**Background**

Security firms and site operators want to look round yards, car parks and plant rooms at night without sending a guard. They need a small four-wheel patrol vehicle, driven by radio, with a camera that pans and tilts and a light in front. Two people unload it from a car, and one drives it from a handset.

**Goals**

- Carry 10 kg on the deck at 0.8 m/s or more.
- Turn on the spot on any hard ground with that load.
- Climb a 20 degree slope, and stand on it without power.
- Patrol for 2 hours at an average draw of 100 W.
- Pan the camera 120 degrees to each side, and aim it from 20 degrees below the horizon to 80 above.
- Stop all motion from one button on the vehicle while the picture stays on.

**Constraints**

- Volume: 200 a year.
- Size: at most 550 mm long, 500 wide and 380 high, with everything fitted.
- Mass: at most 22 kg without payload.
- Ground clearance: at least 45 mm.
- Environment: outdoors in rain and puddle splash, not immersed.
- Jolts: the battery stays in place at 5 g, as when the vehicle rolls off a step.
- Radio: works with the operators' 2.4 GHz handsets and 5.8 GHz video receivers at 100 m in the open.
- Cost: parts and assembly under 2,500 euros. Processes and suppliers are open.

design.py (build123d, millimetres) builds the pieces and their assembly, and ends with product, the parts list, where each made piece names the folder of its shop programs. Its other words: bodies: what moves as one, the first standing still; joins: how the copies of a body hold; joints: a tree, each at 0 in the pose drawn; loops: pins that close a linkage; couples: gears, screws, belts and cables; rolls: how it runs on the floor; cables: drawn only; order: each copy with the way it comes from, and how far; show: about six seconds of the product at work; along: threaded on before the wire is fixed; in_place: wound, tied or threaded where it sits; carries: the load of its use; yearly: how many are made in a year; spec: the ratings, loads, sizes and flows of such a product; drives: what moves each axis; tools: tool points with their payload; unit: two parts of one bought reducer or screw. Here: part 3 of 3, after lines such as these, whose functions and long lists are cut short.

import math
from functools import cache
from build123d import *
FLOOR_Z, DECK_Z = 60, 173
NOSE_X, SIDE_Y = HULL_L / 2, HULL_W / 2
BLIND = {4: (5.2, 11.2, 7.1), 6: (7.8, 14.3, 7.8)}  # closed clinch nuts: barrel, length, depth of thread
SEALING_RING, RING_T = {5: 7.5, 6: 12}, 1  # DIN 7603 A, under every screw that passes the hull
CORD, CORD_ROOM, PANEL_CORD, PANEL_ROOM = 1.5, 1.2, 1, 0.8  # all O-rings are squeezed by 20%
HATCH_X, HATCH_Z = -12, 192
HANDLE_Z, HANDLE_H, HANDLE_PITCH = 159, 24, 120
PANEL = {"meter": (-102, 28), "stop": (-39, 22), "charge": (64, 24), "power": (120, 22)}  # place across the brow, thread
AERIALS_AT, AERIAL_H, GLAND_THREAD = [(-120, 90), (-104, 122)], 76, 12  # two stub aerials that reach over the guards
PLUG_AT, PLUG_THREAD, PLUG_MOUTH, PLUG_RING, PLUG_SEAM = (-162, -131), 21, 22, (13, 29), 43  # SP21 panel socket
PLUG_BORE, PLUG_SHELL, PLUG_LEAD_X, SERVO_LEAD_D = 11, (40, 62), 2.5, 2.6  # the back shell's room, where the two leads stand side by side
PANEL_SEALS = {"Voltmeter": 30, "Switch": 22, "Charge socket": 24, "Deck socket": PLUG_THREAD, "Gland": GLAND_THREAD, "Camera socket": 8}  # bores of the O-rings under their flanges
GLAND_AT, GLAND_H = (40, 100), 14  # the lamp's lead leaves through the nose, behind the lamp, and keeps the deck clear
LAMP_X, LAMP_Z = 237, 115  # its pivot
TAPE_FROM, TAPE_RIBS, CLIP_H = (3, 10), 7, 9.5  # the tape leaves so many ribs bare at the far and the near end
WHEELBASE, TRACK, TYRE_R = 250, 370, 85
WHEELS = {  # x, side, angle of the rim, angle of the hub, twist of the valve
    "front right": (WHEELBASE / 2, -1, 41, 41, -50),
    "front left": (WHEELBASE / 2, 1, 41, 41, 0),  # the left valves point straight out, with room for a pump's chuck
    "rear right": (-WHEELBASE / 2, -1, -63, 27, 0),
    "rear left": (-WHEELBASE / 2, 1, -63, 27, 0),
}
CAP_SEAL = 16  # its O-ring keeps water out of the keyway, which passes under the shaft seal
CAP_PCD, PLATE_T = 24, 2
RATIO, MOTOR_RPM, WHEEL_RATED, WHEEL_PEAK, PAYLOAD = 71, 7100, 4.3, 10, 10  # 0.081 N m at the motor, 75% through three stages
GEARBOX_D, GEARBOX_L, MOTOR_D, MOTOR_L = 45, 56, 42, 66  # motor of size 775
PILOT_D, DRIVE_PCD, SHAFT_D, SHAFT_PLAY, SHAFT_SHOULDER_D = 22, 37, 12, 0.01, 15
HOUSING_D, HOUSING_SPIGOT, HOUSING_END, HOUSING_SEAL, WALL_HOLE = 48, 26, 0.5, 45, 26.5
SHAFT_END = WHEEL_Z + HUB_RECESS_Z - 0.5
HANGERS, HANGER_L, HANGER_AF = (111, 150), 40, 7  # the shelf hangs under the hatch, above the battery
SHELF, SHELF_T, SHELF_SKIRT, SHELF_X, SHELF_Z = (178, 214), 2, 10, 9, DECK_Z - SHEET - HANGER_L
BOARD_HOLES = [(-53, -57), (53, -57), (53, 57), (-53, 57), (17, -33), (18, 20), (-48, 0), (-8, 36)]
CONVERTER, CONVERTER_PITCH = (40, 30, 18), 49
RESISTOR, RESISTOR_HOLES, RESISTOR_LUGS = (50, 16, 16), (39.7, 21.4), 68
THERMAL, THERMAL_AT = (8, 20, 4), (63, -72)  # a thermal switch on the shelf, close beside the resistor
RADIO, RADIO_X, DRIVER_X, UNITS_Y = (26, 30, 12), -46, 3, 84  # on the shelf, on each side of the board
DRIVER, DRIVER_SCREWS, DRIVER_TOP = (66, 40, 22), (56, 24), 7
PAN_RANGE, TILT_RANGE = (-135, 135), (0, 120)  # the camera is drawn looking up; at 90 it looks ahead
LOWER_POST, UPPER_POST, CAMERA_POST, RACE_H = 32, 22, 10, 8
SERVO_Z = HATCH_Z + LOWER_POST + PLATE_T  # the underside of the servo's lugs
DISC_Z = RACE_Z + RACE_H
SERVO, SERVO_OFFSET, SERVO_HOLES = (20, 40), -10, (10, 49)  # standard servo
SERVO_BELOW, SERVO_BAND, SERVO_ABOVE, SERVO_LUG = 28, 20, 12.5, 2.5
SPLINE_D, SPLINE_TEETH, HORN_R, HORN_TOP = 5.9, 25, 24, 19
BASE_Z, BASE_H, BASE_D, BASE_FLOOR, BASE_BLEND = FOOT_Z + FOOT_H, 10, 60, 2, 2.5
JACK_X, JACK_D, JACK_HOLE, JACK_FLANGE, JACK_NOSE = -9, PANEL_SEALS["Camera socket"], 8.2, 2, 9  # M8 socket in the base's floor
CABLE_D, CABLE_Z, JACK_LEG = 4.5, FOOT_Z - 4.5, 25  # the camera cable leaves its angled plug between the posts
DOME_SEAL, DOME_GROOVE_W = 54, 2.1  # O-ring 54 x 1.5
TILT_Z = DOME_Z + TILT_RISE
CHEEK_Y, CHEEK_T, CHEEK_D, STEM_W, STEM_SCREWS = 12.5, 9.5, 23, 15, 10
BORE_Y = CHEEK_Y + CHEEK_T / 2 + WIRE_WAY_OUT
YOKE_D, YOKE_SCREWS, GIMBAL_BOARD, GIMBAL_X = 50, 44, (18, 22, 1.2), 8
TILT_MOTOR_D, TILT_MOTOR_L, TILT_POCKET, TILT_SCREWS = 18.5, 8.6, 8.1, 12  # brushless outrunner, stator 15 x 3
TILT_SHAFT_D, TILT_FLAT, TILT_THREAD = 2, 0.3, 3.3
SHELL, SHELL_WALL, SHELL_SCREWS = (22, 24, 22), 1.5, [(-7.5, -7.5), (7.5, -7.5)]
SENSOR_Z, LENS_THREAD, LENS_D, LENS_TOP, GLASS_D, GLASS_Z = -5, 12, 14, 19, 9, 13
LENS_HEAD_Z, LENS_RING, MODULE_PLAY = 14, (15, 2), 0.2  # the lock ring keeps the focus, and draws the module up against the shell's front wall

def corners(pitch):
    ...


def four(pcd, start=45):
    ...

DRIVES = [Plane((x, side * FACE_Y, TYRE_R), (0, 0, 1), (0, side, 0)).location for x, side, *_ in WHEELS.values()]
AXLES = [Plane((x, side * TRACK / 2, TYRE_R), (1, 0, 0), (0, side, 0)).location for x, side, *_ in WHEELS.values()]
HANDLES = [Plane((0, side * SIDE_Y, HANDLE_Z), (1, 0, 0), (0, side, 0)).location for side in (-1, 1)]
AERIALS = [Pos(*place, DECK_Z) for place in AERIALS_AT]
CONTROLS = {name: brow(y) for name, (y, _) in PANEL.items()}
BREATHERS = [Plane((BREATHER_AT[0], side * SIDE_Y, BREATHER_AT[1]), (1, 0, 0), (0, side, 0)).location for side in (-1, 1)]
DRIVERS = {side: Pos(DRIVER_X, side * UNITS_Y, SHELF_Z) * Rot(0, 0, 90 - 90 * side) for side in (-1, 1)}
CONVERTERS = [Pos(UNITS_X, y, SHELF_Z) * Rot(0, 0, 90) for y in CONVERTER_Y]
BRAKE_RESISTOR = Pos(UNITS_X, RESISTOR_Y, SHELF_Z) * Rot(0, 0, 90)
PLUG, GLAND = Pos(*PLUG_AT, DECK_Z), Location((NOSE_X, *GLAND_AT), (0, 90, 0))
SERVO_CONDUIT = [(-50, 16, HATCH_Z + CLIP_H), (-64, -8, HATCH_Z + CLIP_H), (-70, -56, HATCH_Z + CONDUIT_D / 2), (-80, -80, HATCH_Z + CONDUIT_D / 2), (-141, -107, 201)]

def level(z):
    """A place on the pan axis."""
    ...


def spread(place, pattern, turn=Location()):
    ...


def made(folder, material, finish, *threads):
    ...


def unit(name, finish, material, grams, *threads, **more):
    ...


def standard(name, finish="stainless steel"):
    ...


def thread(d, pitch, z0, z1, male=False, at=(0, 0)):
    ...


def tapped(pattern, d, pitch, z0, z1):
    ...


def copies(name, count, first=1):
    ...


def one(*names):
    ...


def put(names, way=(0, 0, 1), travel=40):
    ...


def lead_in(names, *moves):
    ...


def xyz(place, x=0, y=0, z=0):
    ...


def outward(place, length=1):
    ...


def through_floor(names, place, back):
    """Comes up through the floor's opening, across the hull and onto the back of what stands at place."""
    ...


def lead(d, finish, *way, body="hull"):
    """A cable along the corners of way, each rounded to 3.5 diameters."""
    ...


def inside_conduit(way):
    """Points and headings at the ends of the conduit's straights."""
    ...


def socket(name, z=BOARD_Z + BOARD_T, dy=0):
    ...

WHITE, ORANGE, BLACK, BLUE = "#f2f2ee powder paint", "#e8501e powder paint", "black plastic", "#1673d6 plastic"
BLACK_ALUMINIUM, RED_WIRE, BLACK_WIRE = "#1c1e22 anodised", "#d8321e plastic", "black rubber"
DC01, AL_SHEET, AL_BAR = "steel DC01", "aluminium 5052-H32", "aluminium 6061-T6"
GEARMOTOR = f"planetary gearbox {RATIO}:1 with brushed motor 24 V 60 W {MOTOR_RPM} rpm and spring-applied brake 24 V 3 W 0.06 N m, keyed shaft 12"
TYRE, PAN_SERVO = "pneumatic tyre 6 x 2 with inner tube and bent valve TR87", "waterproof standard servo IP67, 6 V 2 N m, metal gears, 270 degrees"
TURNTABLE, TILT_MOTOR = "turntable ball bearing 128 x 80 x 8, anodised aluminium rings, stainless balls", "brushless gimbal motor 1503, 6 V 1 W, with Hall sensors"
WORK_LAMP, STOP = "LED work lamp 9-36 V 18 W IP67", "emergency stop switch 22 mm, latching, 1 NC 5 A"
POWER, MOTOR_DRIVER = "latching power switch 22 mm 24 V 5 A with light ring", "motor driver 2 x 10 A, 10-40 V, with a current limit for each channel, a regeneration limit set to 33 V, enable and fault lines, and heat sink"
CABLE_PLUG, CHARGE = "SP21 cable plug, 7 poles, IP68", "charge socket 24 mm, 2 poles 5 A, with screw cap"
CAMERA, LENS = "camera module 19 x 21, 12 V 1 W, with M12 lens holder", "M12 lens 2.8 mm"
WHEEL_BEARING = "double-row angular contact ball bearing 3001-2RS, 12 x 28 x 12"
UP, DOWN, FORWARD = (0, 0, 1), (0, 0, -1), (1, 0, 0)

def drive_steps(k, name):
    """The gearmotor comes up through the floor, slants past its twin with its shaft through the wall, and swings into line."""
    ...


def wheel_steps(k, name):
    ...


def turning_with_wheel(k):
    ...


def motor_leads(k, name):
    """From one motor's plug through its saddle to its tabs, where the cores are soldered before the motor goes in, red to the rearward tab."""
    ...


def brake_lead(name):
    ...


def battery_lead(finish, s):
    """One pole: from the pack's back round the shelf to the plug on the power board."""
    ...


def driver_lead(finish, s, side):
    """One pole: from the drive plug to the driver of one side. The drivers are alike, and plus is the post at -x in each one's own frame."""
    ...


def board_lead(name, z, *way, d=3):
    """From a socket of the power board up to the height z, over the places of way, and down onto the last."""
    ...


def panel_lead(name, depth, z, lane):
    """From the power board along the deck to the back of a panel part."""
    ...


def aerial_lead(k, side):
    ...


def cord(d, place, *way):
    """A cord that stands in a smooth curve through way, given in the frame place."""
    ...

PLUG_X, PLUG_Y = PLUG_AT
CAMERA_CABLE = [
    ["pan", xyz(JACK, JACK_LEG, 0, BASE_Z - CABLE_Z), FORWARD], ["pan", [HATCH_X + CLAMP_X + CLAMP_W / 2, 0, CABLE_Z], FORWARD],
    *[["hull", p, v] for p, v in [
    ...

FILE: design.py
SERVO_CABLE = [  # three cores, drawn as one
    ["hull", [HATCH_X, SERVO[1] / 2 + SERVO_OFFSET, SERVO_Z - SERVO_BAND - 4], (0, 1, 0)], ["hull", [HATCH_X - 16, 28, HATCH_Z + CLIP_H], (-1, 0, 0)], *inside_conduit(SERVO_CONDUIT),
    *[["hull", p, v] for p, v in [((-153, -112, 205), (-0.7, -0.3, 0.6)), ((-153, -115, 240), UP), ((-156, -123, 249), (-0.4, -0.9, 0)),
                                  ((PLUG_X + PLUG_LEAD_X, PLUG_Y, 240), DOWN), ((PLUG_X + PLUG_LEAD_X, PLUG_Y, DECK_Z + PLUG_SHELL[0]), DOWN)]],
]
LAMP_CABLE = [
    *lead(3, "", socket("lamp"), socket("lamp", 153), (100, 34, 153), (190, *GLAND_AT), (NOSE_X + GLAND_H, *GLAND_AT))["through"],
    # it passes under the bracket and rises into the lamp, so that water drips off
    *[["hull", p, v] for p, v in [((243, 30, 98.5), (0, -1, 0)), ((240, 10, 98), (-0.1, -1, 0)), ((LAMP_X, 0, LAMP_Z - 7), UP)]],
]
GIMBAL_TOP = BASE_Z + BASE_FLOOR + GIMBAL_BOARD[2]
TILT_CORES = [Vector(), *[spot.position for spot in PolarLocations(0.55, 6).locations]]  # three phases; supply, ground and two signals of the Hall sensors


def head_lead(d, finish, *way):
    """A fine lead in the camera head; way is measured from the pan axis, and ends above the gimbal board."""
    return lead(d, finish, *[(HATCH_X + x, y, z) for x, y, z in (*way, (*way[-1][:2], GIMBAL_TOP))], body="pan")


product = {
    "name": "Four-wheel patrol chassis with camera gimbal",
    "yearly": 200,
    "pieces": {
        "Hull floor": made("hull_floor", DC01, WHITE),
        "Hull shell": made("hull_shell", DC01, WHITE),
        "Hull side": made("hull_side", DC01, WHITE),
        "Motor mount": made("motor_mount", DC01, WHITE),
        "Guard": made("guard", DC01, WHITE),
        "Coaming": made("coaming", DC01, WHITE),
        "Hatch": made("hatch", DC01, WHITE),
        "Hatch gasket": made("hatch_gasket", "foam", "black foam"),
        "Belly plate": made("belly_plate", DC01, WHITE),
        "Belly gasket": made("belly_gasket", "foam", "black foam"),
        "Bearing housing": made("bearing_housing", AL_BAR, "aluminium"),
        "Hub": made("hub", "steel C45", "blackened steel"),  # zinc, passivated black
        "Inner rim": made("inner_rim", DC01, ORANGE),
        "Outer rim": made("outer_rim", DC01, ORANGE),
        "Hub cap": made("hub_cap", AL_SHEET, BLACK_ALUMINIUM),
        "Battery tray": made("battery_tray", DC01, "zinc steel"),
        "Battery pad": made("battery_pad", "foam", "black foam"),
        "Battery strap": made("battery_strap", DC01, "zinc steel"),
        "Shelf": made("shelf", AL_SHEET, "aluminium"),
        "Power board": made("power_board", "FR4", "green"),
        "Plug potting": made("plug_potting", "cast polyurethane", BLACK),
        "Lamp bracket": made("lamp_bracket", DC01, "zinc steel"),
        "Servo plate": made("servo_plate", AL_SHEET, BLACK_ALUMINIUM),
        "Horn spacer": made("horn_spacer", "brass C360", "brass"),
        "Turntable cover": made("turntable_cover", AL_SHEET, BLACK_ALUMINIUM),
        "Pan disc": made("pan_disc", AL_SHEET, BLACK_ALUMINIUM),
        "Camera foot": made("camera_foot", "PA12", BLACK),
        "Camera base": made("camera_base", AL_BAR, BLACK_ALUMINIUM),
        "Yoke plate": made("yoke_plate", AL_SHEET, BLACK_ALUMINIUM),
        "Bearing cheek": made("bearing_cheek", "PA12", BLACK),
        "Motor cheek": made("motor_cheek", "PA12", BLACK),
        "Camera shell": made("camera_shell", "PA12", BLACK),
        "Camera cover": made("camera_cover", "PA12", BLACK),
        "Dome": made("dome", "PC", "clear"),
        "Handle": unit("pull handle, 120 mm centres, M6 inserts", BLACK, "PA6-GF30", 62, *tapped(GridLocations(HANDLE_PITCH, 0, 2, 1), 6, 1, 0, 12)),
        "Gearbox": unit(GEARMOTOR, "steel", "steel", 450, *tapped(four(DRIVE_PCD), 5, 0.8, 0, -9)),
        "Gearbox output": unit(GEARMOTOR, "steel", "steel", 150, thread(5, 0.8, SHAFT_END, SHAFT_END - 12)),
        "Motor": unit(GEARMOTOR, "zinc steel", "steel", 230),
        "Motor rotor": unit(GEARMOTOR, "copper", "steel", 140),
        "Motor brake": unit(GEARMOTOR, "zinc steel", "steel", 40),
        "Wheel bearing outer ring": unit(WHEEL_BEARING, "steel", "bearing steel 100Cr6", 22),
        "Wheel bearing inner ring": unit(WHEEL_BEARING, "steel", "bearing steel 100Cr6", 10),
        "Snap ring": unit("circlip SB 28 for bores, without lugs", "blackened steel", "spring steel", 1.3, flexible=True),
        "Shaft seal": unit("radial shaft seal 20 x 28 x 4", "black rubber", "rubber NBR", 2),
        "Key": unit("parallel key DIN 6885 A 4 x 4 x 14", "steel", "steel C45", 2),
        "Tyre": unit(TYRE, "black rubber", "rubber NR", 340),
        "Inner tube": unit(TYRE, "black rubber", "rubber", 60),
        "Valve": unit(TYRE, "brass", "brass", 9),
        "End washer": unit("large washer ISO 7093 M5", "stainless steel", "stainless steel 304", 1.5),
        "Battery": unit("LiFePO4 battery 25.6 V 10 Ah with 40 A protection board and thermistor", "#2a62b8 plastic", "PVC", 2000),
        "Servo converter": unit("potted DC converter 9-40 V to 6 V 5 A", "aluminium", "aluminium", 45),
        "Video converter": unit("potted DC converter 15-40 V to 12 V 3 A", "aluminium", "aluminium", 45),
        "Receiver": unit("radio receiver 2.4 GHz, 8 channels, 5 V, with serial output", BLACK, "ABS", 12),
        "Video transmitter": unit("video transmitter 5.8 GHz 12 V 3 W", BLACK_ALUMINIUM, "aluminium", 18),
        "Motor driver": unit(MOTOR_DRIVER, "#1f6b3a plastic", "FR4", 25),
        "Motor driver heat sink": unit(MOTOR_DRIVER, "aluminium", "aluminium", 50, *tapped(corners(DRIVER_SCREWS), 3, 0.5, 0, 7)),
        "Motor plug": unit("XT30 cable plug 15 A", "#f0c419 plastic", "PA6", 1),
        "Brake resistor": unit("wirewound resistor 15 ohm 50 W in an aluminium housing", "#c9a227 anodised", "aluminium", 30),
        "Thermal switch": unit("bimetal thermal switch, opens at 80 degrees C, 36 V DC 3 A", "aluminium", "aluminium", 2),
        "Aerial": unit("stub aerial 2.4 / 5.8 GHz, M12 stud", BLACK, "ASA", 18, thread(GLAND_THREAD, 1.5, 0, -10, True)),
        "Gland nut": unit("lock nut M12 x 1.5", BLACK, "PA6", 1, thread(GLAND_THREAD, 1.5, 0, 3)),
        "Voltmeter": unit("round panel voltmeter 5-48 V, hole 29", BLACK, "PA6", 18, thread(PANEL["meter"][1], 1.5, 0, -22, True)),
        "Voltmeter nut": unit("panel nut M28 x 1.5", BLACK, "PA6", 3, thread(PANEL["meter"][1], 1.5, 0, 6)),
        "Stop switch": unit(STOP, "stainless steel", "stainless steel 304", 36, thread(PANEL["stop"][1], 1, 0, -16, True)),
        "Stop button": unit(STOP, "#d81e3c paint", "aluminium", 20),
        "Power switch": unit(POWER, "stainless steel", "stainless steel 304", 28, thread(PANEL["power"][1], 1, 0, -14, True)),
        "Power switch light ring": unit(POWER, "#f0406a plastic", "PC", 0.2),
        "Switch nut": unit("panel nut M22 x 1", "stainless steel", "stainless steel 304", 4, thread(22, 1, 0, 3)),
        "Charge socket": unit(CHARGE, BLACK, "PA6", 18, thread(PANEL["charge"][1], 1.5, 0, -16, True), thread(PANEL["charge"][1], 1.5, 16, 7, True)),
        "Socket cap": unit(CHARGE, BLACK, "PA6", 6, thread(PANEL["charge"][1], 1.5, 9, 16)),
        "Charge socket nut": unit("panel nut M24 x 1.5", BLACK, "PA6", 2, thread(PANEL["charge"][1], 1.5, 0, 4)),
        "Deck socket": unit("SP21 panel socket, 7 poles, IP68", BLACK, "PA6", 16, thread(PLUG_THREAD, 1, 0, -14, True), thread(24, 1.5, PLUG_MOUTH, 3, True)),
        "Deck socket nut": unit("panel nut M21 x 1", BLACK, "PA6", 1, thread(PLUG_THREAD, 1, 0, 4)),
        "Plug body": unit(CABLE_PLUG, BLACK, "PA6", 22),
        "Plug ring": unit(CABLE_PLUG, BLUE, "PA6", 4, thread(24, 1.5, PLUG_RING[0], PLUG_MOUTH)),
        "Plug nut": unit(CABLE_PLUG, BLUE, "PA6", 5),
        "Lamp gland": unit("cable gland M12 x 1.5 for a 3 mm cable, IP68", BLACK, "PA6", 4, thread(GLAND_THREAD, 1.5, 0, -9, True)),
        "Servo conduit": unit("corrugated conduit 12 mm, 160 long", BLACK, "PP", 6, flexible=True),
        "Conduit clip": unit("self-adhesive clip for 12 mm conduit", BLACK, "PA6", 1),
        "Lamp body": unit(WORK_LAMP, "black paint", "aluminium A380", 165),
        "Lamp reflector": unit(WORK_LAMP, "chrome", "PC", 22),
        "Lamp lens": unit(WORK_LAMP, "clear", "PC", 9),
        "Lower standoff": unit("hexagon standoff M3 x 32, female-female", "brass", "brass", 5, thread(3, 0.5, 0, 9), thread(3, 0.5, LOWER_POST, LOWER_POST - 9)),
        "Upper standoff": unit("hexagon standoff M3 x 22, male-female", "brass", "brass", 4, thread(3, 0.5, 0, -6, True), thread(3, 0.5, UPPER_POST, UPPER_POST - 9)),
        "Camera standoff": unit("hexagon standoff M3 x 10, female-female", "brass", "brass", 1.2, thread(3, 0.5, 0, CAMERA_POST)),
        "Hanger": unit("hexagon standoff M4 x 40, female-female", "zinc steel", "steel", 11, thread(4, 0.7, 0, 12), thread(4, 0.7, HANGER_L, HANGER_L - 12)),
        "Pan servo top": unit(PAN_SERVO, BLACK, "PA6", 16),
        "Pan servo case": unit(PAN_SERVO, "#e8307c paint", "aluminium", 36),
        "Pan servo bottom": unit(PAN_SERVO, BLACK, "PA6", 6),
        "Pan servo output": unit(PAN_SERVO, "steel", "steel", 3, thread(3, 0.5, HORN_TOP - 2, HORN_TOP - 9)),
        "Servo horn": unit("single-arm servo horn, 25 teeth", "aluminium", "aluminium", 3, thread(3, 0.5, HORN_TOP, HORN_TOP - 4, at=(0, HORN_R))),
        "Turntable outer ring": unit(TURNTABLE, "#c8cacc anodised", "aluminium", 80),
        "Turntable inner ring": unit(TURNTABLE, "#c8cacc anodised", "aluminium", 90),
        "Camera socket": unit("M8 panel socket, 6 poles, IP67", "chrome", "brass", 4, thread(JACK_D, 1, JACK_NOSE, JACK_FLANGE, True), thread(JACK_D, 0.5, 0, -5, True)),
        "Camera socket nut": unit("panel nut M8 x 0.5", "chrome", "brass", 0.6, thread(JACK_D, 0.5, 0, 2)),
        "Camera plug": unit("angled M8 plug, 6 poles, IP67, moulded on its cable", BLACK, "PA6", 5, thread(JACK_D, 1, JACK_FLANGE + 1, JACK_NOSE)),
        "Cable clamp": unit("screw-on clamp for a 4.5 mm cable", BLACK, "PA6", 0.5),
        "Gimbal board": unit("single-axis brushless gimbal controller 6 V, with pulse and Hall inputs", "#1f6b3a plastic", "FR4", 2),
        "Desiccant": unit("silica gel sachet 0.5 g", "white plastic", "paper", 0.5),
        "Tilt bearing outer ring": standard("BEARING 686", "steel"),
        "Tilt bearing inner ring": standard("BEARING 686", "steel"),
        "Tilt motor": unit(TILT_MOTOR, "copper", "steel", 6, *tapped(GridLocations(TILT_SCREWS, 0, 2, 1), 2, 0.4, TILT_POCKET, TILT_POCKET - TILT_THREAD)),
        "Trunnion": unit("ground hollow shaft 6 g6, bore 2, 8 long", "steel", "steel", 1.6),
        "Tilt motor output": unit(TILT_MOTOR, "blackened steel", "steel", 4),
        "Image sensor": unit(CAMERA, BLACK, "glass", 0.1),
        "Camera module": unit(CAMERA, BLACK, "FR4", 4, thread(LENS_THREAD, 0.5, SHELL[2] / 2 - SHELL_WALL - MODULE_PLAY, 0)),
        "Lens glass": unit(LENS, "clear", "glass", 1),
        "Camera lens": unit(LENS, BLACK, "ABS", 3, thread(LENS_THREAD, 0.5, 2, LENS_HEAD_Z, True)),
        "Lens lock ring": unit("knurled lock ring M12 x 0.5", BLACK_ALUMINIUM, "aluminium", 0.3, thread(LENS_THREAD, 0.5, 0, LENS_RING[1])),
        "Battery plug": unit("XT60 board plug, 30 A steady and 60 A peak", "#f0c419 plastic", "PA6", 4),
        "Battery socket": unit("XT60 cable socket, 30 A steady and 60 A peak", "#f0c419 plastic", "PA6", 4),
        "Wire saddle": unit("self-adhesive wire saddle 13 x 19", "white plastic", "PA6", 1),
        "Blanking plug": unit("blanking plug for a 3 mm hole", "black rubber", "rubber EPDM", 0.1),
        # the carrier takes the adhesive; its ePTFE membrane isn't drawn apart
        **{name: unit("self-adhesive vent 10, polyester carrier", "white plastic", "PET", 0.1) for name in ("Vent patch", "Dome vent")},
        **{f"{name} spacer": unit("spacer 4.3 x 8 x 2", "stainless steel", "stainless steel 304", 0.6) for name in ("Hatch", "Belly")},

        **{f"{name} screw ring": unit(f"sealing ring DIN 7603 A {d} x {SEALING_RING[d]} x {RING_T}", "aluminium", "aluminium", 0.1) for name, d in (("Drive", 5), ("Handle", 6))},
        **{f"{name} nut": unit(f"closed self-clinching nut M{d}", "stainless steel", "stainless steel 304", grams, thread(d, pitch, -0.9, BLIND[d][2]))
           for name, d, pitch, grams in (("Hatch", 4, 0.7, 2), ("Belly", 4, 0.7, 2), ("Bracket", 6, 1, 5))},
        **{f"{name} seal": standard(f"ORING {bore}x{CORD}", "black rubber") for name, bore in (("Dome", DOME_SEAL), ("Housing", HOUSING_SEAL), ("Cap", CAP_SEAL))},
        **{f"{name} seal": standard(f"ORING {bore}x{PANEL_CORD}", "black rubber") for name, bore in PANEL_SEALS.items()},
        **{f"{name} nut": standard("CLINCH M3") for name in ("Converter", "Resistor", "Clamp")}, "Lamp washer": standard("ISO7089 M5"),
        "Battery stud": standard("STUD M5x15"), "Hanger stud": standard("STUD M4x10"), "Column stud": standard("STUD M3x8"), "Board standoff": standard("STANDOFF M3x8"),
        "Strap nut": standard("ISO7040 M5"), "Lamp nut": standard("ISO7040 M5"), "Servo nut": standard("ISO10511 M3"), "Disc nut": standard("ISO10511 M3"),
        **{f"{name} screw": standard("ISO7380 M4x10") for name in ("Hatch", "Belly", "Shelf")}, "Driver screw": standard("ISO7380 M3x8"), "Spacer screw": standard("ISO7380 M3x20"),
        "Handle screw": standard("ISO7380 M6x12"), "Drive screw": standard("ISO4762 M5x30"), "End screw": standard("ISO7380 M5x12"),
        "Rim bolt": standard("ISO4017 M6x10", "zinc steel"), "Bracket bolt": standard("ISO4017 M6x10"), "Lamp bolt": standard("ISO4017 M5x35"),
        "Servo screw": standard("ISO7380 M3x10"), "Foot screw": standard("ISO7380 M3x8"), "Base screw": standard("TAPPING 2.2x9.5"), "Tilt motor screw": standard("ISO7045 M2x4"),
        **{f"{name} screw": standard("ISO7380 M3x6") for name in ("Cap", "Board", "Converter", "Resistor", "Standoff", "Horn", "Clamp")},
        **{f"{name} screw": standard("ISO7380 M3x16") for name in ("Turntable", "Disc")},
        **{f"{name} screw": standard("ISO7045 M2x6") for name in ("Yoke", "Dome")},
        "Cheek screw": standard("TAPPING 2.2x8"), "Cover screw": standard("TAPPING 2.2x8", "blackened steel"),
    },
    "bodies": {
        "hull": one("Hull floor"),
        **{f"{name} wheel": turning_with_wheel(k) for k, name in enumerate(WHEELS, 1)},
        **{f"{name} rotor": [f"Motor rotor-{k}"] for k, name in enumerate(WHEELS, 1)},
        "horn": one("Pan servo output", "Servo horn", "Horn screw", "Horn spacer", "Spacer screw"),
        "pan": [
            *one("Turntable inner ring", "Pan disc", "Clamp nut", "Cable clamp", "Clamp screw", "Camera foot", "Camera base", "Camera socket", "Camera socket seal", "Camera socket nut",
                 "Camera plug", "Dome vent", "Gimbal board", "Desiccant", "Yoke plate", "Bearing cheek", "Motor cheek", "Tilt bearing outer ring", "Tilt motor", "Dome seal", "Dome"),
            *[c for name in ("Disc screw", "Disc nut", "Camera standoff", "Standoff screw", "Foot screw", "Base screw", "Cheek screw") for c in copies(name, 4)],
            *[c for name in ("Yoke screw", "Tilt motor screw") for c in copies(name, 2)], *copies("Dome screw", 6)],
        "camera": [*one("Camera shell", "Camera module", "Image sensor", "Camera lens", "Lens glass", "Lens lock ring", "Camera cover", "Trunnion", "Tilt bearing inner ring", "Tilt motor output"), *copies("Cover screw", 2)],
    },
    "joins": [
        # TIG seams, ground flush outside
        *[[side, part, "weld"] for side in copies("Hull side", 2) for part in one("Hull floor", "Hull shell")],
        *[[part, "Hull shell-1", "weld"] for part in (*one("Hull floor", "Coaming"), *copies("Guard", 2))],
        *[[f"Motor mount-{k}", part, "weld"] for k in range(1, 5) for part in (f"Hull side-{2 - k % 2}", "Hull floor-1")],
        # clinched: the sheet flows into each fastener's undercut
        *[[part, f"{sheet}-1", "press"] for name, count, sheet in (
            ("Hatch nut", 4, "Coaming"), ("Column stud", 4, "Hatch"), ("Belly nut", 16, "Hull floor"), ("Battery stud", 4, "Belly plate"), ("Hanger stud", 4, "Hull shell"),
            ("Bracket nut", 1, "Hull shell"), ("Converter nut", 4, "Shelf"), ("Resistor nut", 2, "Shelf"), ("Board standoff", len(BOARD_HOLES), "Shelf"), ("Clamp nut", 1, "Pan disc"))
          for part in copies(name, count)],
        # the snap ring holds the wheel bearing against its shoulder, and the shaft seal is pressed in outside it
        *[[f"{name}-{k}", f"Bearing housing-{k}", how] for k in range(1, 5) for name, how in (("Snap ring", "snap"), ("Shaft seal", "press"))],
        # the tube's air presses the beads on the rims, and the tube comes with the valve vulcanised in
        *[[f"{a}-{k}", f"{b}-{k}", how] for k in range(1, 5) for a, b, how in (("Tyre", "Inner rim", "press"), ("Tyre", "Outer rim", "press"), ("Valve", "Inner tube", "glue"))],
        # plugs
        ["Battery plug-1", "Power board-1", "solder"], ["Battery socket-1", "Battery plug-1", "press"], *[[f"Motor plug-{k}", f"Motor driver-{2 - k % 2}", "press"] for k in range(1, 5)],
        ["Plug potting-1", "Plug body-1", "glue"],
        # epoxy; it cures with the yoke screwed together, so that bearing and motor find one axis
        ["Tilt bearing outer ring-1", "Bearing cheek-1", "glue"], ["Tilt bearing inner ring-1", "Trunnion-1", "glue"],
        ["Trunnion-1", "Camera shell-1", "glue"], ["Tilt motor output-1", "Camera shell-1", "glue"],
        # as their makers join them
        ["Lamp lens-1", "Lamp body-1", "glue"], ["Lens glass-1", "Camera lens-1", "glue"], ["Image sensor-1", "Camera module-1", "solder"],
        # self-adhesive backs and tape
        ["Hatch gasket-1", "Coaming-1", "glue"], ["Belly gasket-1", "Hull floor-1", "glue"],
        *[[part, "Battery tray-1", "glue"] for part in copies("Battery pad", 2)], ["Battery pad-3", "Battery strap-1", "glue"],
        ["Receiver-1", "Shelf-1", "glue"], ["Video transmitter-1", "Shelf-1", "glue"], ["Thermal switch-1", "Shelf-1", "glue"], *[[part, "Camera base-1", "glue"] for part in one("Desiccant", "Dome vent", "Gimbal board")],
        *[[f"Vent patch-{k}", f"Hull side-{k}", "glue"] for k in (1, 2)], *[[part, "Hull shell-1", "glue"] for part in copies("Wire saddle", 4)],
        ["Conduit clip-1", "Hatch-1", "glue"], ["Servo conduit-1", "Conduit clip-1", "clamp"],
        # screws and standoffs in metal threads without a nylon insert are set with medium thread locker, which isn't listed
        # the dome's screws are the exception: they go in dry, with a nylon patch, since anaerobic locker cracks polycarbonate
    ],
    "joints": [
        *[{"name": f"{name} wheel", "type": "hinge", "on": "hull", "moves": f"{name} wheel", "at": xyz(axle), "axis": [0, 1, 0]} for name, axle in zip(WHEELS, AXLES)],
        *[{"name": f"{name} rotor", "type": "hinge", "on": "hull", "moves": f"{name} rotor", "at": xyz(drive, z=-GEARBOX_L), "axis": [0, 1, 0]} for name, drive in zip(WHEELS, DRIVES)],
        {"name": "pan", "type": "hinge", "on": "hull", "moves": "pan", "at": xyz(level(DISC_Z)), "axis": UP, "range": PAN_RANGE},
        {"name": "horn", "type": "hinge", "on": "hull", "moves": "horn", "at": xyz(level(SERVO_Z + SERVO_ABOVE)), "axis": UP},
        {"name": "tilt", "type": "hinge", "on": "pan", "moves": "camera", "at": xyz(level(TILT_Z)), "axis": [0, 1, 0], "range": TILT_RANGE},
    ],
    "loops": [{"between": ["pan", "horn"], "type": "slot", "at": xyz(level(DISC_Z + PLATE_T / 2), y=HORN_R), "axis": UP, "along": [0, 1, 0]}],
    "couples": [{"follows": f"{name} rotor", "drive": f"{name} wheel", "ratio": RATIO, "between": [f"Motor rotor-{k}", f"Gearbox output-{k}"], "unit": True} for k, name in enumerate(WHEELS, 1)],
    "drives": [
        *[{"joint": f"{name} wheel", "by": [f"Motor-{k}", f"Motor rotor-{k}"], "rated": WHEEL_RATED, "peak": WHEEL_PEAK, "speed": 6 * MOTOR_RPM / RATIO, "brake": True}
          for k, name in enumerate(WHEELS, 1)],
        {"joint": "pan", "by": one("Pan servo top", "Pan servo output"), "rated": 0.7, "peak": 2, "speed": 60},
        {"joint": "tilt", "by": one("Tilt motor", "Tilt motor output"), "rated": 0.003, "peak": 0.007, "speed": 60},  # direct drive; the camera's weight asks 0.0005
    ],
    "rolls": {"along": FORWARD, "wheels": [[f"{name} wheel", f"Tyre-{k}"] for k, name in enumerate(WHEELS, 1)]},
    "tools": [{"on": "Camera lens-1", "at": xyz(level(TILT_Z + LENS_TOP)), "payload_kg": 0}, {"on": "Hull shell-1", "at": [WHEELBASE / 2 - 10, 0, DECK_Z], "payload_kg": PAYLOAD}],
    "carries": [{"on": part, "newtons": 10 * PAYLOAD} for part in (one("Hull shell"), copies("Guard", 2))],
    # Rails
    #   25.6 V pack, 10 Ah, 40 A -> XT60 under the hatch -> F1 30 A -> relay K1 40 A -> two motor drivers; 2.5 mm2, and 1.5 mm2 to each driver.
    #     Each motor has a channel of its own (3.3 A rated). It is held to 7.5 A (10 N m) for 3 s and then to 3.3 A, and to 3.3 A when it brakes.
    #     Above 30.6 V U3 switches the brake resistor (F8 3 A, 62 W) across the drivers; 29 kg down 20 degrees give back 45 W.
    #     If a full pack takes no charge, the drivers feed back only as much as keeps their rail under 33 V.
    #   Pack <- F3 5 A <- charge socket.
    #   Pack -> F2 5 A -> power switch -> voltmeter, video converter, 5 V converter (U1, U3, receiver), lamp (F5 2 A, switched by Q2), stop switch.
    #   The stop switch's NC contact feeds, through the thermal switch beside the brake resistor, all that moves: K1's coil (Q1), the drivers' precharge (Q5, 22 ohm) and enable line, the four brakes (F7 1.1 A, Q3) and the servo converter.
    #     So the stop, the thermal switch, the power switch and a dead pack each disable the drivers, even if K1 has welded, let the brakes' springs close, and leave pan and tilt dead.
    #   6 V, 5 A from the servo converter -> F4 3 A -> deck socket -> pan servo (2.5 A stalled), and camera socket -> gimbal board -> tilt motor and its Hall sensors.
    #   12 V, 3 A from the video converter -> video transmitter; F6 0.5 A -> deck socket -> camera socket -> camera module.
    # Signals
    #   The receiver's serial line goes to U1, which gives the pulses for the drivers (signal lead), pan and tilt (deck lead), and switches the lamp.
    #   With a live radio and neutral sticks U1 checks that the drivers' rail is dead, precharges it, closes K1 and lifts the brakes.
    #   When the radio is lost, a driver reports a fault or the sticks rest, it slows the motors and lets the brakes close.
    #   U1's firmware, which does this and keeps pan and tilt within their ranges, is no part of this design.
    #   Video runs from the camera through the deck lead and the board to the transmitter. Each radio has a coaxial lead to its aerial.
    # Each socket of the board differs from the others in family or number of poles, but for the four brakes, which may be swapped.
    # Battery, driver and motor leads are single cores. The black leads from the board's small sockets hold one core for each pole, and their plugs aren't drawn
    "cables": [
        battery_lead(RED_WIRE, 1), battery_lead(BLACK_WIRE, -1),
        *[driver_lead(finish, s, side) for side in DRIVERS for finish, s in ((RED_WIRE, -1), (BLACK_WIRE, 1))],
        *[cable for k, name in enumerate(WHEELS, 1) for cable in motor_leads(k, name)], *[brake_lead(name) for name in WHEELS],
        panel_lead("meter", 22, 160, -55), panel_lead("stop", 34, 156, -20), panel_lead("charge", 16, 166, 30), panel_lead("power", 30, 158, 52),
        board_lead("signal", 185, (-12, 36), (-12, -60), xyz(DRIVERS[-1], z=DRIVER_TOP + 6), d=2.5), board_lead("signal", 168, xyz(DRIVERS[1], z=DRIVER_TOP + 6), d=2.5),
        *[board_lead("resistor", z, xyz(BRAKE_RESISTOR, s * (RESISTOR_LUGS / 2 - 2), 0, RESISTOR[2] / 2 + 1.5), d=1.8) for s, z in ((1, 154), (-1, 165))],
        board_lead("thermal", 150, (*THERMAL_AT, SHELF_Z + THERMAL[2]), d=2),
        board_lead("6 V", 161, xyz(CONVERTERS[0], -8, 0, CONVERTER[2])), board_lead("12 V", 162, xyz(CONVERTERS[1], -8, 0, CONVERTER[2])),
        board_lead("receiver", 157, (-56, -35), (RADIO_X, -UNITS_Y, SHELF_Z + RADIO[2])), board_lead("video", 162, (RADIO_X, UNITS_Y, SHELF_Z + RADIO[2])),
        aerial_lead(0, -1), aerial_lead(1, 1),
        lead(CABLE_D, BLACK_WIRE, socket("deck"), socket("deck", 163), (PLUG_X, -60, 150), (*PLUG_AT, 135), (*PLUG_AT, DECK_Z - 14)),
        cord(1.2, CONTROLS["charge"], (-2, 0, 22), (-10, -3, 23.5), (-20, -8, 20), (-21, -14, 11.5), (-12, -15, 5.5), (-6, -11, 5)),  # the cap's tether
        {"d": 3, "finish": BLACK_WIRE, "through": LAMP_CABLE},
        {"d": CABLE_D, "finish": BLACK_WIRE, "through": CAMERA_CABLE},
        {"d": SERVO_LEAD_D, "finish": RED_WIRE, "through": SERVO_CABLE},
        # in the head: six cores from the camera socket (6 V, ground, tilt, 12 V, video, its ground), seven to the tilt motor, and the camera's lead
        *[head_lead(0.6, RED_WIRE, (JACK_X + p.X, p.Y, BASE_Z + 6.5), (JACK_X + p.X, p.Y, BASE_Z + 8.8), (1, 1.4 * k - 3.5, BASE_Z + 8.8))
          for k, p in enumerate(sorted([spot.position for spot in PolarLocations(1.8, 6, 15).locations], key=lambda p: p.Y))],
        *[head_lead(0.5, "white plastic", (p.X, BORE_Y + p.Y, TILT_Z - TILT_MOTOR_D / 2), (p.X, BORE_Y + p.Y, BASE_Z + 7 - p.Y), (3 + 1.2 * k, 10, BASE_Z + 7 - p.Y))
          for k, p in enumerate(TILT_CORES)],
        {"d": 0.8, "finish": BLACK_WIRE, "through": [["camera", [HATCH_X, -7, TILT_Z], (0, -1, 0)], *head_lead(
            0.8, "", (0, -CHEEK_Y, TILT_Z), (0, -BORE_Y, TILT_Z), (0, -BORE_Y, BASE_Z + 6.5), (2, -10, BASE_Z + 6.5))["through"]]},
    ],
    "order": [
        # the hull is welded, then coated
        put("Hull floor-1"), put(copies("Belly nut", 16)),
        *[step for k, s in ((1, -1), (2, 1)) for step in (
            {"group": f"side {k}", "steps": [put(f"Hull side-{k}"), put([f"Motor mount-{k}", f"Motor mount-{k + 2}"], (0, -s, 0))]}, put(f"@side {k}", (0, s, 0), 60))],
        {"group": "shell", "steps": [put("Hull shell-1"), put("Bracket nut-1", (-1, 0, 0), 20), put(copies("Hanger stud", 4))]},
        lead_in("@shell", (0, 0, 130)),
        {"group": "coaming", "steps": [put("Coaming-1"), put(copies("Hatch nut", 4), DOWN)]}, put("@coaming"), put(copies("Guard", 2), UP, 60),
        # what is fixed to the walls goes in through the open floor
        *[step for k, place in enumerate(HANDLES, 1) for step in (put(f"Handle-{k}", outward(place)), *[
            through_floor(f"{name}-{2 * k - 1 + n}", spot, 60) for n, spot in enumerate(spread(place, GridLocations(HANDLE_PITCH, 0, 2, 1))) for name in ("Handle screw ring", "Handle screw")])],
        *[through_floor(f"Vent patch-{k}", place, 60) for k, place in enumerate(BREATHERS, 1)], put(copies("Blanking plug", 2)),
        *[step for parts, nut, place, back in (
            (one("Voltmeter"), "Voltmeter nut-1", CONTROLS["meter"], 30), (one("Stop switch", "Stop button"), "Switch nut-1", CONTROLS["stop"], 42),
            (one("Charge socket", "Socket cap"), "Charge socket nut-1", CONTROLS["charge"], 30), (one("Power switch", "Power switch light ring"), "Switch nut-2", CONTROLS["power"], 40),
            (["Aerial-1"], "Gland nut-1", AERIALS[0], 25), (["Aerial-2"], "Gland nut-2", AERIALS[1], 25),
            (one("Lamp gland"), "Gland nut-3", GLAND, 25), (one("Deck socket"), "Deck socket nut-1", PLUG, 30),
        ) for step in (put(nut.replace("nut", "seal"), outward(place)), put(parts, outward(place), 50), through_floor(nut, place, back))],
        put("Lamp bracket-1", FORWARD), put("Bracket bolt-1", FORWARD), put(one("Lamp body", "Lamp reflector", "Lamp lens"), FORWARD),
        put("Lamp washer-1", (0, -1, 0)), put("Lamp bolt-1", (0, -1, 0), 45), put("Lamp washer-2", (0, 1, 0)), put("Lamp nut-1", (0, 1, 0)),
        # drives, electronics, battery
        *[step for k, name in enumerate(WHEELS, 1) for step in drive_steps(k, name)],
        put(copies("Wire saddle", 4), DOWN, 120), put(copies("Hanger", 4), DOWN, 120),
        {"group": "shelf", "steps": [
            put("Shelf-1"), put(copies("Board standoff", len(BOARD_HOLES)) + copies("Converter nut", 4) + copies("Resistor nut", 2), DOWN),
            {"group": "board", "steps": [put("Power board-1"), put("Battery plug-1")]}, put("@board"), put(copies("Board screw", len(BOARD_HOLES))),
            put(one("Servo converter", "Video converter", "Brake resistor", "Thermal switch", "Receiver", "Video transmitter")), put(copies("Converter screw", 4) + copies("Resistor screw", 2)),
            *[put([f"Motor driver heat sink-{k}", f"Motor driver-{k}"]) for k in (1, 2)], put(copies("Driver screw", 8), DOWN)]},
        put("@shelf", DOWN, 110), put(copies("Shelf screw", 4), DOWN, 90),
        {"group": "belly", "steps": [
            put("Belly plate-1"), put(copies("Battery stud", 4), DOWN), put("Battery tray-1"), put(copies("Battery pad", 2)), put("Battery-1", UP, 60),
            {"group": "strap", "steps": [put("Battery strap-1"), put("Battery pad-3", DOWN, 70)]}, put("@strap", UP, 70), put(copies("Strap nut", 4), UP, 70)]},
        put("Belly gasket-1", DOWN), put(copies("Belly spacer", 16), DOWN), put("@belly", DOWN, 80), put(copies("Belly screw", 16), DOWN),
        put(copies("Motor plug", 4), UP, 60), put("Battery socket-1", UP, 60),  # all leads are plugged in through the hatch, the battery's last
        *[step for k, name in enumerate(WHEELS, 1) for step in wheel_steps(k, name)],
        # camera head
        {"group": "yoke", "steps": [
            put("Camera shell-1"), put(one("Camera module", "Image sensor"), FORWARD), put("Camera cover-1", FORWARD), put(copies("Cover screw", 2), FORWARD),
            {"group": "lens", "steps": [put(one("Camera lens", "Lens glass")), put("Lens lock ring-1", DOWN)]}, put("@lens"),
            {"group": "bearing cheek", "steps": [put("Bearing cheek-1"), put(one("Tilt bearing outer ring", "Tilt bearing inner ring"), (0, 1, 0)), put("Trunnion-1", (0, 1, 0))]},
            put("@bearing cheek", (0, -1, 0)),
            {"group": "motor cheek", "steps": [put("Motor cheek-1"), put(one("Tilt motor", "Tilt motor output"), (0, -1, 0)), put(copies("Tilt motor screw", 2), (0, 1, 0))]}, put("@motor cheek", (0, 1, 0)),
            put("Yoke plate-1", DOWN), put(copies("Cheek screw", 4), DOWN)]},
        {"group": "head", "steps": [
            put("Camera base-1"), put("Camera socket seal-1", DOWN), put("Camera socket-1", DOWN), put("Camera socket nut-1"), put("Camera plug-1", DOWN),
            put(one("Dome vent", "Desiccant", "Gimbal board")),
            put("@yoke"), put(copies("Yoke screw", 2), UP, 50), put("Dome seal-1", UP, 50), put("Dome-1", UP, 60), put(copies("Dome screw", 6), UP, 60)]},
        # the platform is built on the hatch
        {"group": "servo", "steps": [
            put("Servo plate-1"), put(one("Pan servo top", "Pan servo case", "Pan servo bottom", "Pan servo output")), put(copies("Servo screw", 4)), put(copies("Servo nut", 4), DOWN),
            put("Servo horn-1"), put("Horn screw-1"), put("Horn spacer-1"), put("Spacer screw-1")]},
        {"group": "turntable", "steps": [
            put("Pan disc-1"), put("Clamp nut-1", DOWN), put(copies("Camera standoff", 4)), put(copies("Standoff screw", 4), DOWN), put(one("Turntable outer ring", "Turntable inner ring"), DOWN),
            put(copies("Disc screw", 4)), put(copies("Disc nut", 4), DOWN)]},
        {"group": "platform", "steps": [
            put("Hatch-1"), put(copies("Column stud", 4), DOWN), put("Conduit clip-1"), put(copies("Lower standoff", 4)), put("@servo"), put(copies("Upper standoff", 4)), put("@turntable"),
            put("Turntable cover-1"), put(copies("Turntable screw", 4)), put("Camera foot-1"), put(copies("Foot screw", 4)),
            put("@head"), put(copies("Base screw", 4), UP, 70), put("Cable clamp-1", UP, 80), put("Clamp screw-1", UP, 80)]},
        put("Hatch gasket-1"), put(copies("Hatch spacer", 4)), put("@platform", UP, 60), put(copies("Hatch screw", 4)),
        put(one("Plug body", "Plug ring", "Plug nut"), UP, 60), {"put": ["Plug potting-1"], "in_place": "poured"},  # once the leads are soldered and tested
        {"put": ["Servo conduit-1"], "in_place": "threaded"},
    ],
    "show": [
        {"light": True, "move": {"tilt": 90}, "seconds": 1.5}, {"move": {"roll": 450}, "seconds": 1.5},
        {"move": {"pan": -80, "tilt": 110}, "seconds": 1.4}, {"move": {"pan": 80, "tilt": 70}, "seconds": 2.7}, {"move": {"pan": 0, "tilt": 90, "roll": 0}, "seconds": 1.5},
    ],
    "spec": {"grams": 19000, "size": [491, 443, 337], "volts": 25.6, "watts": 100, "run_hours": 2},
}
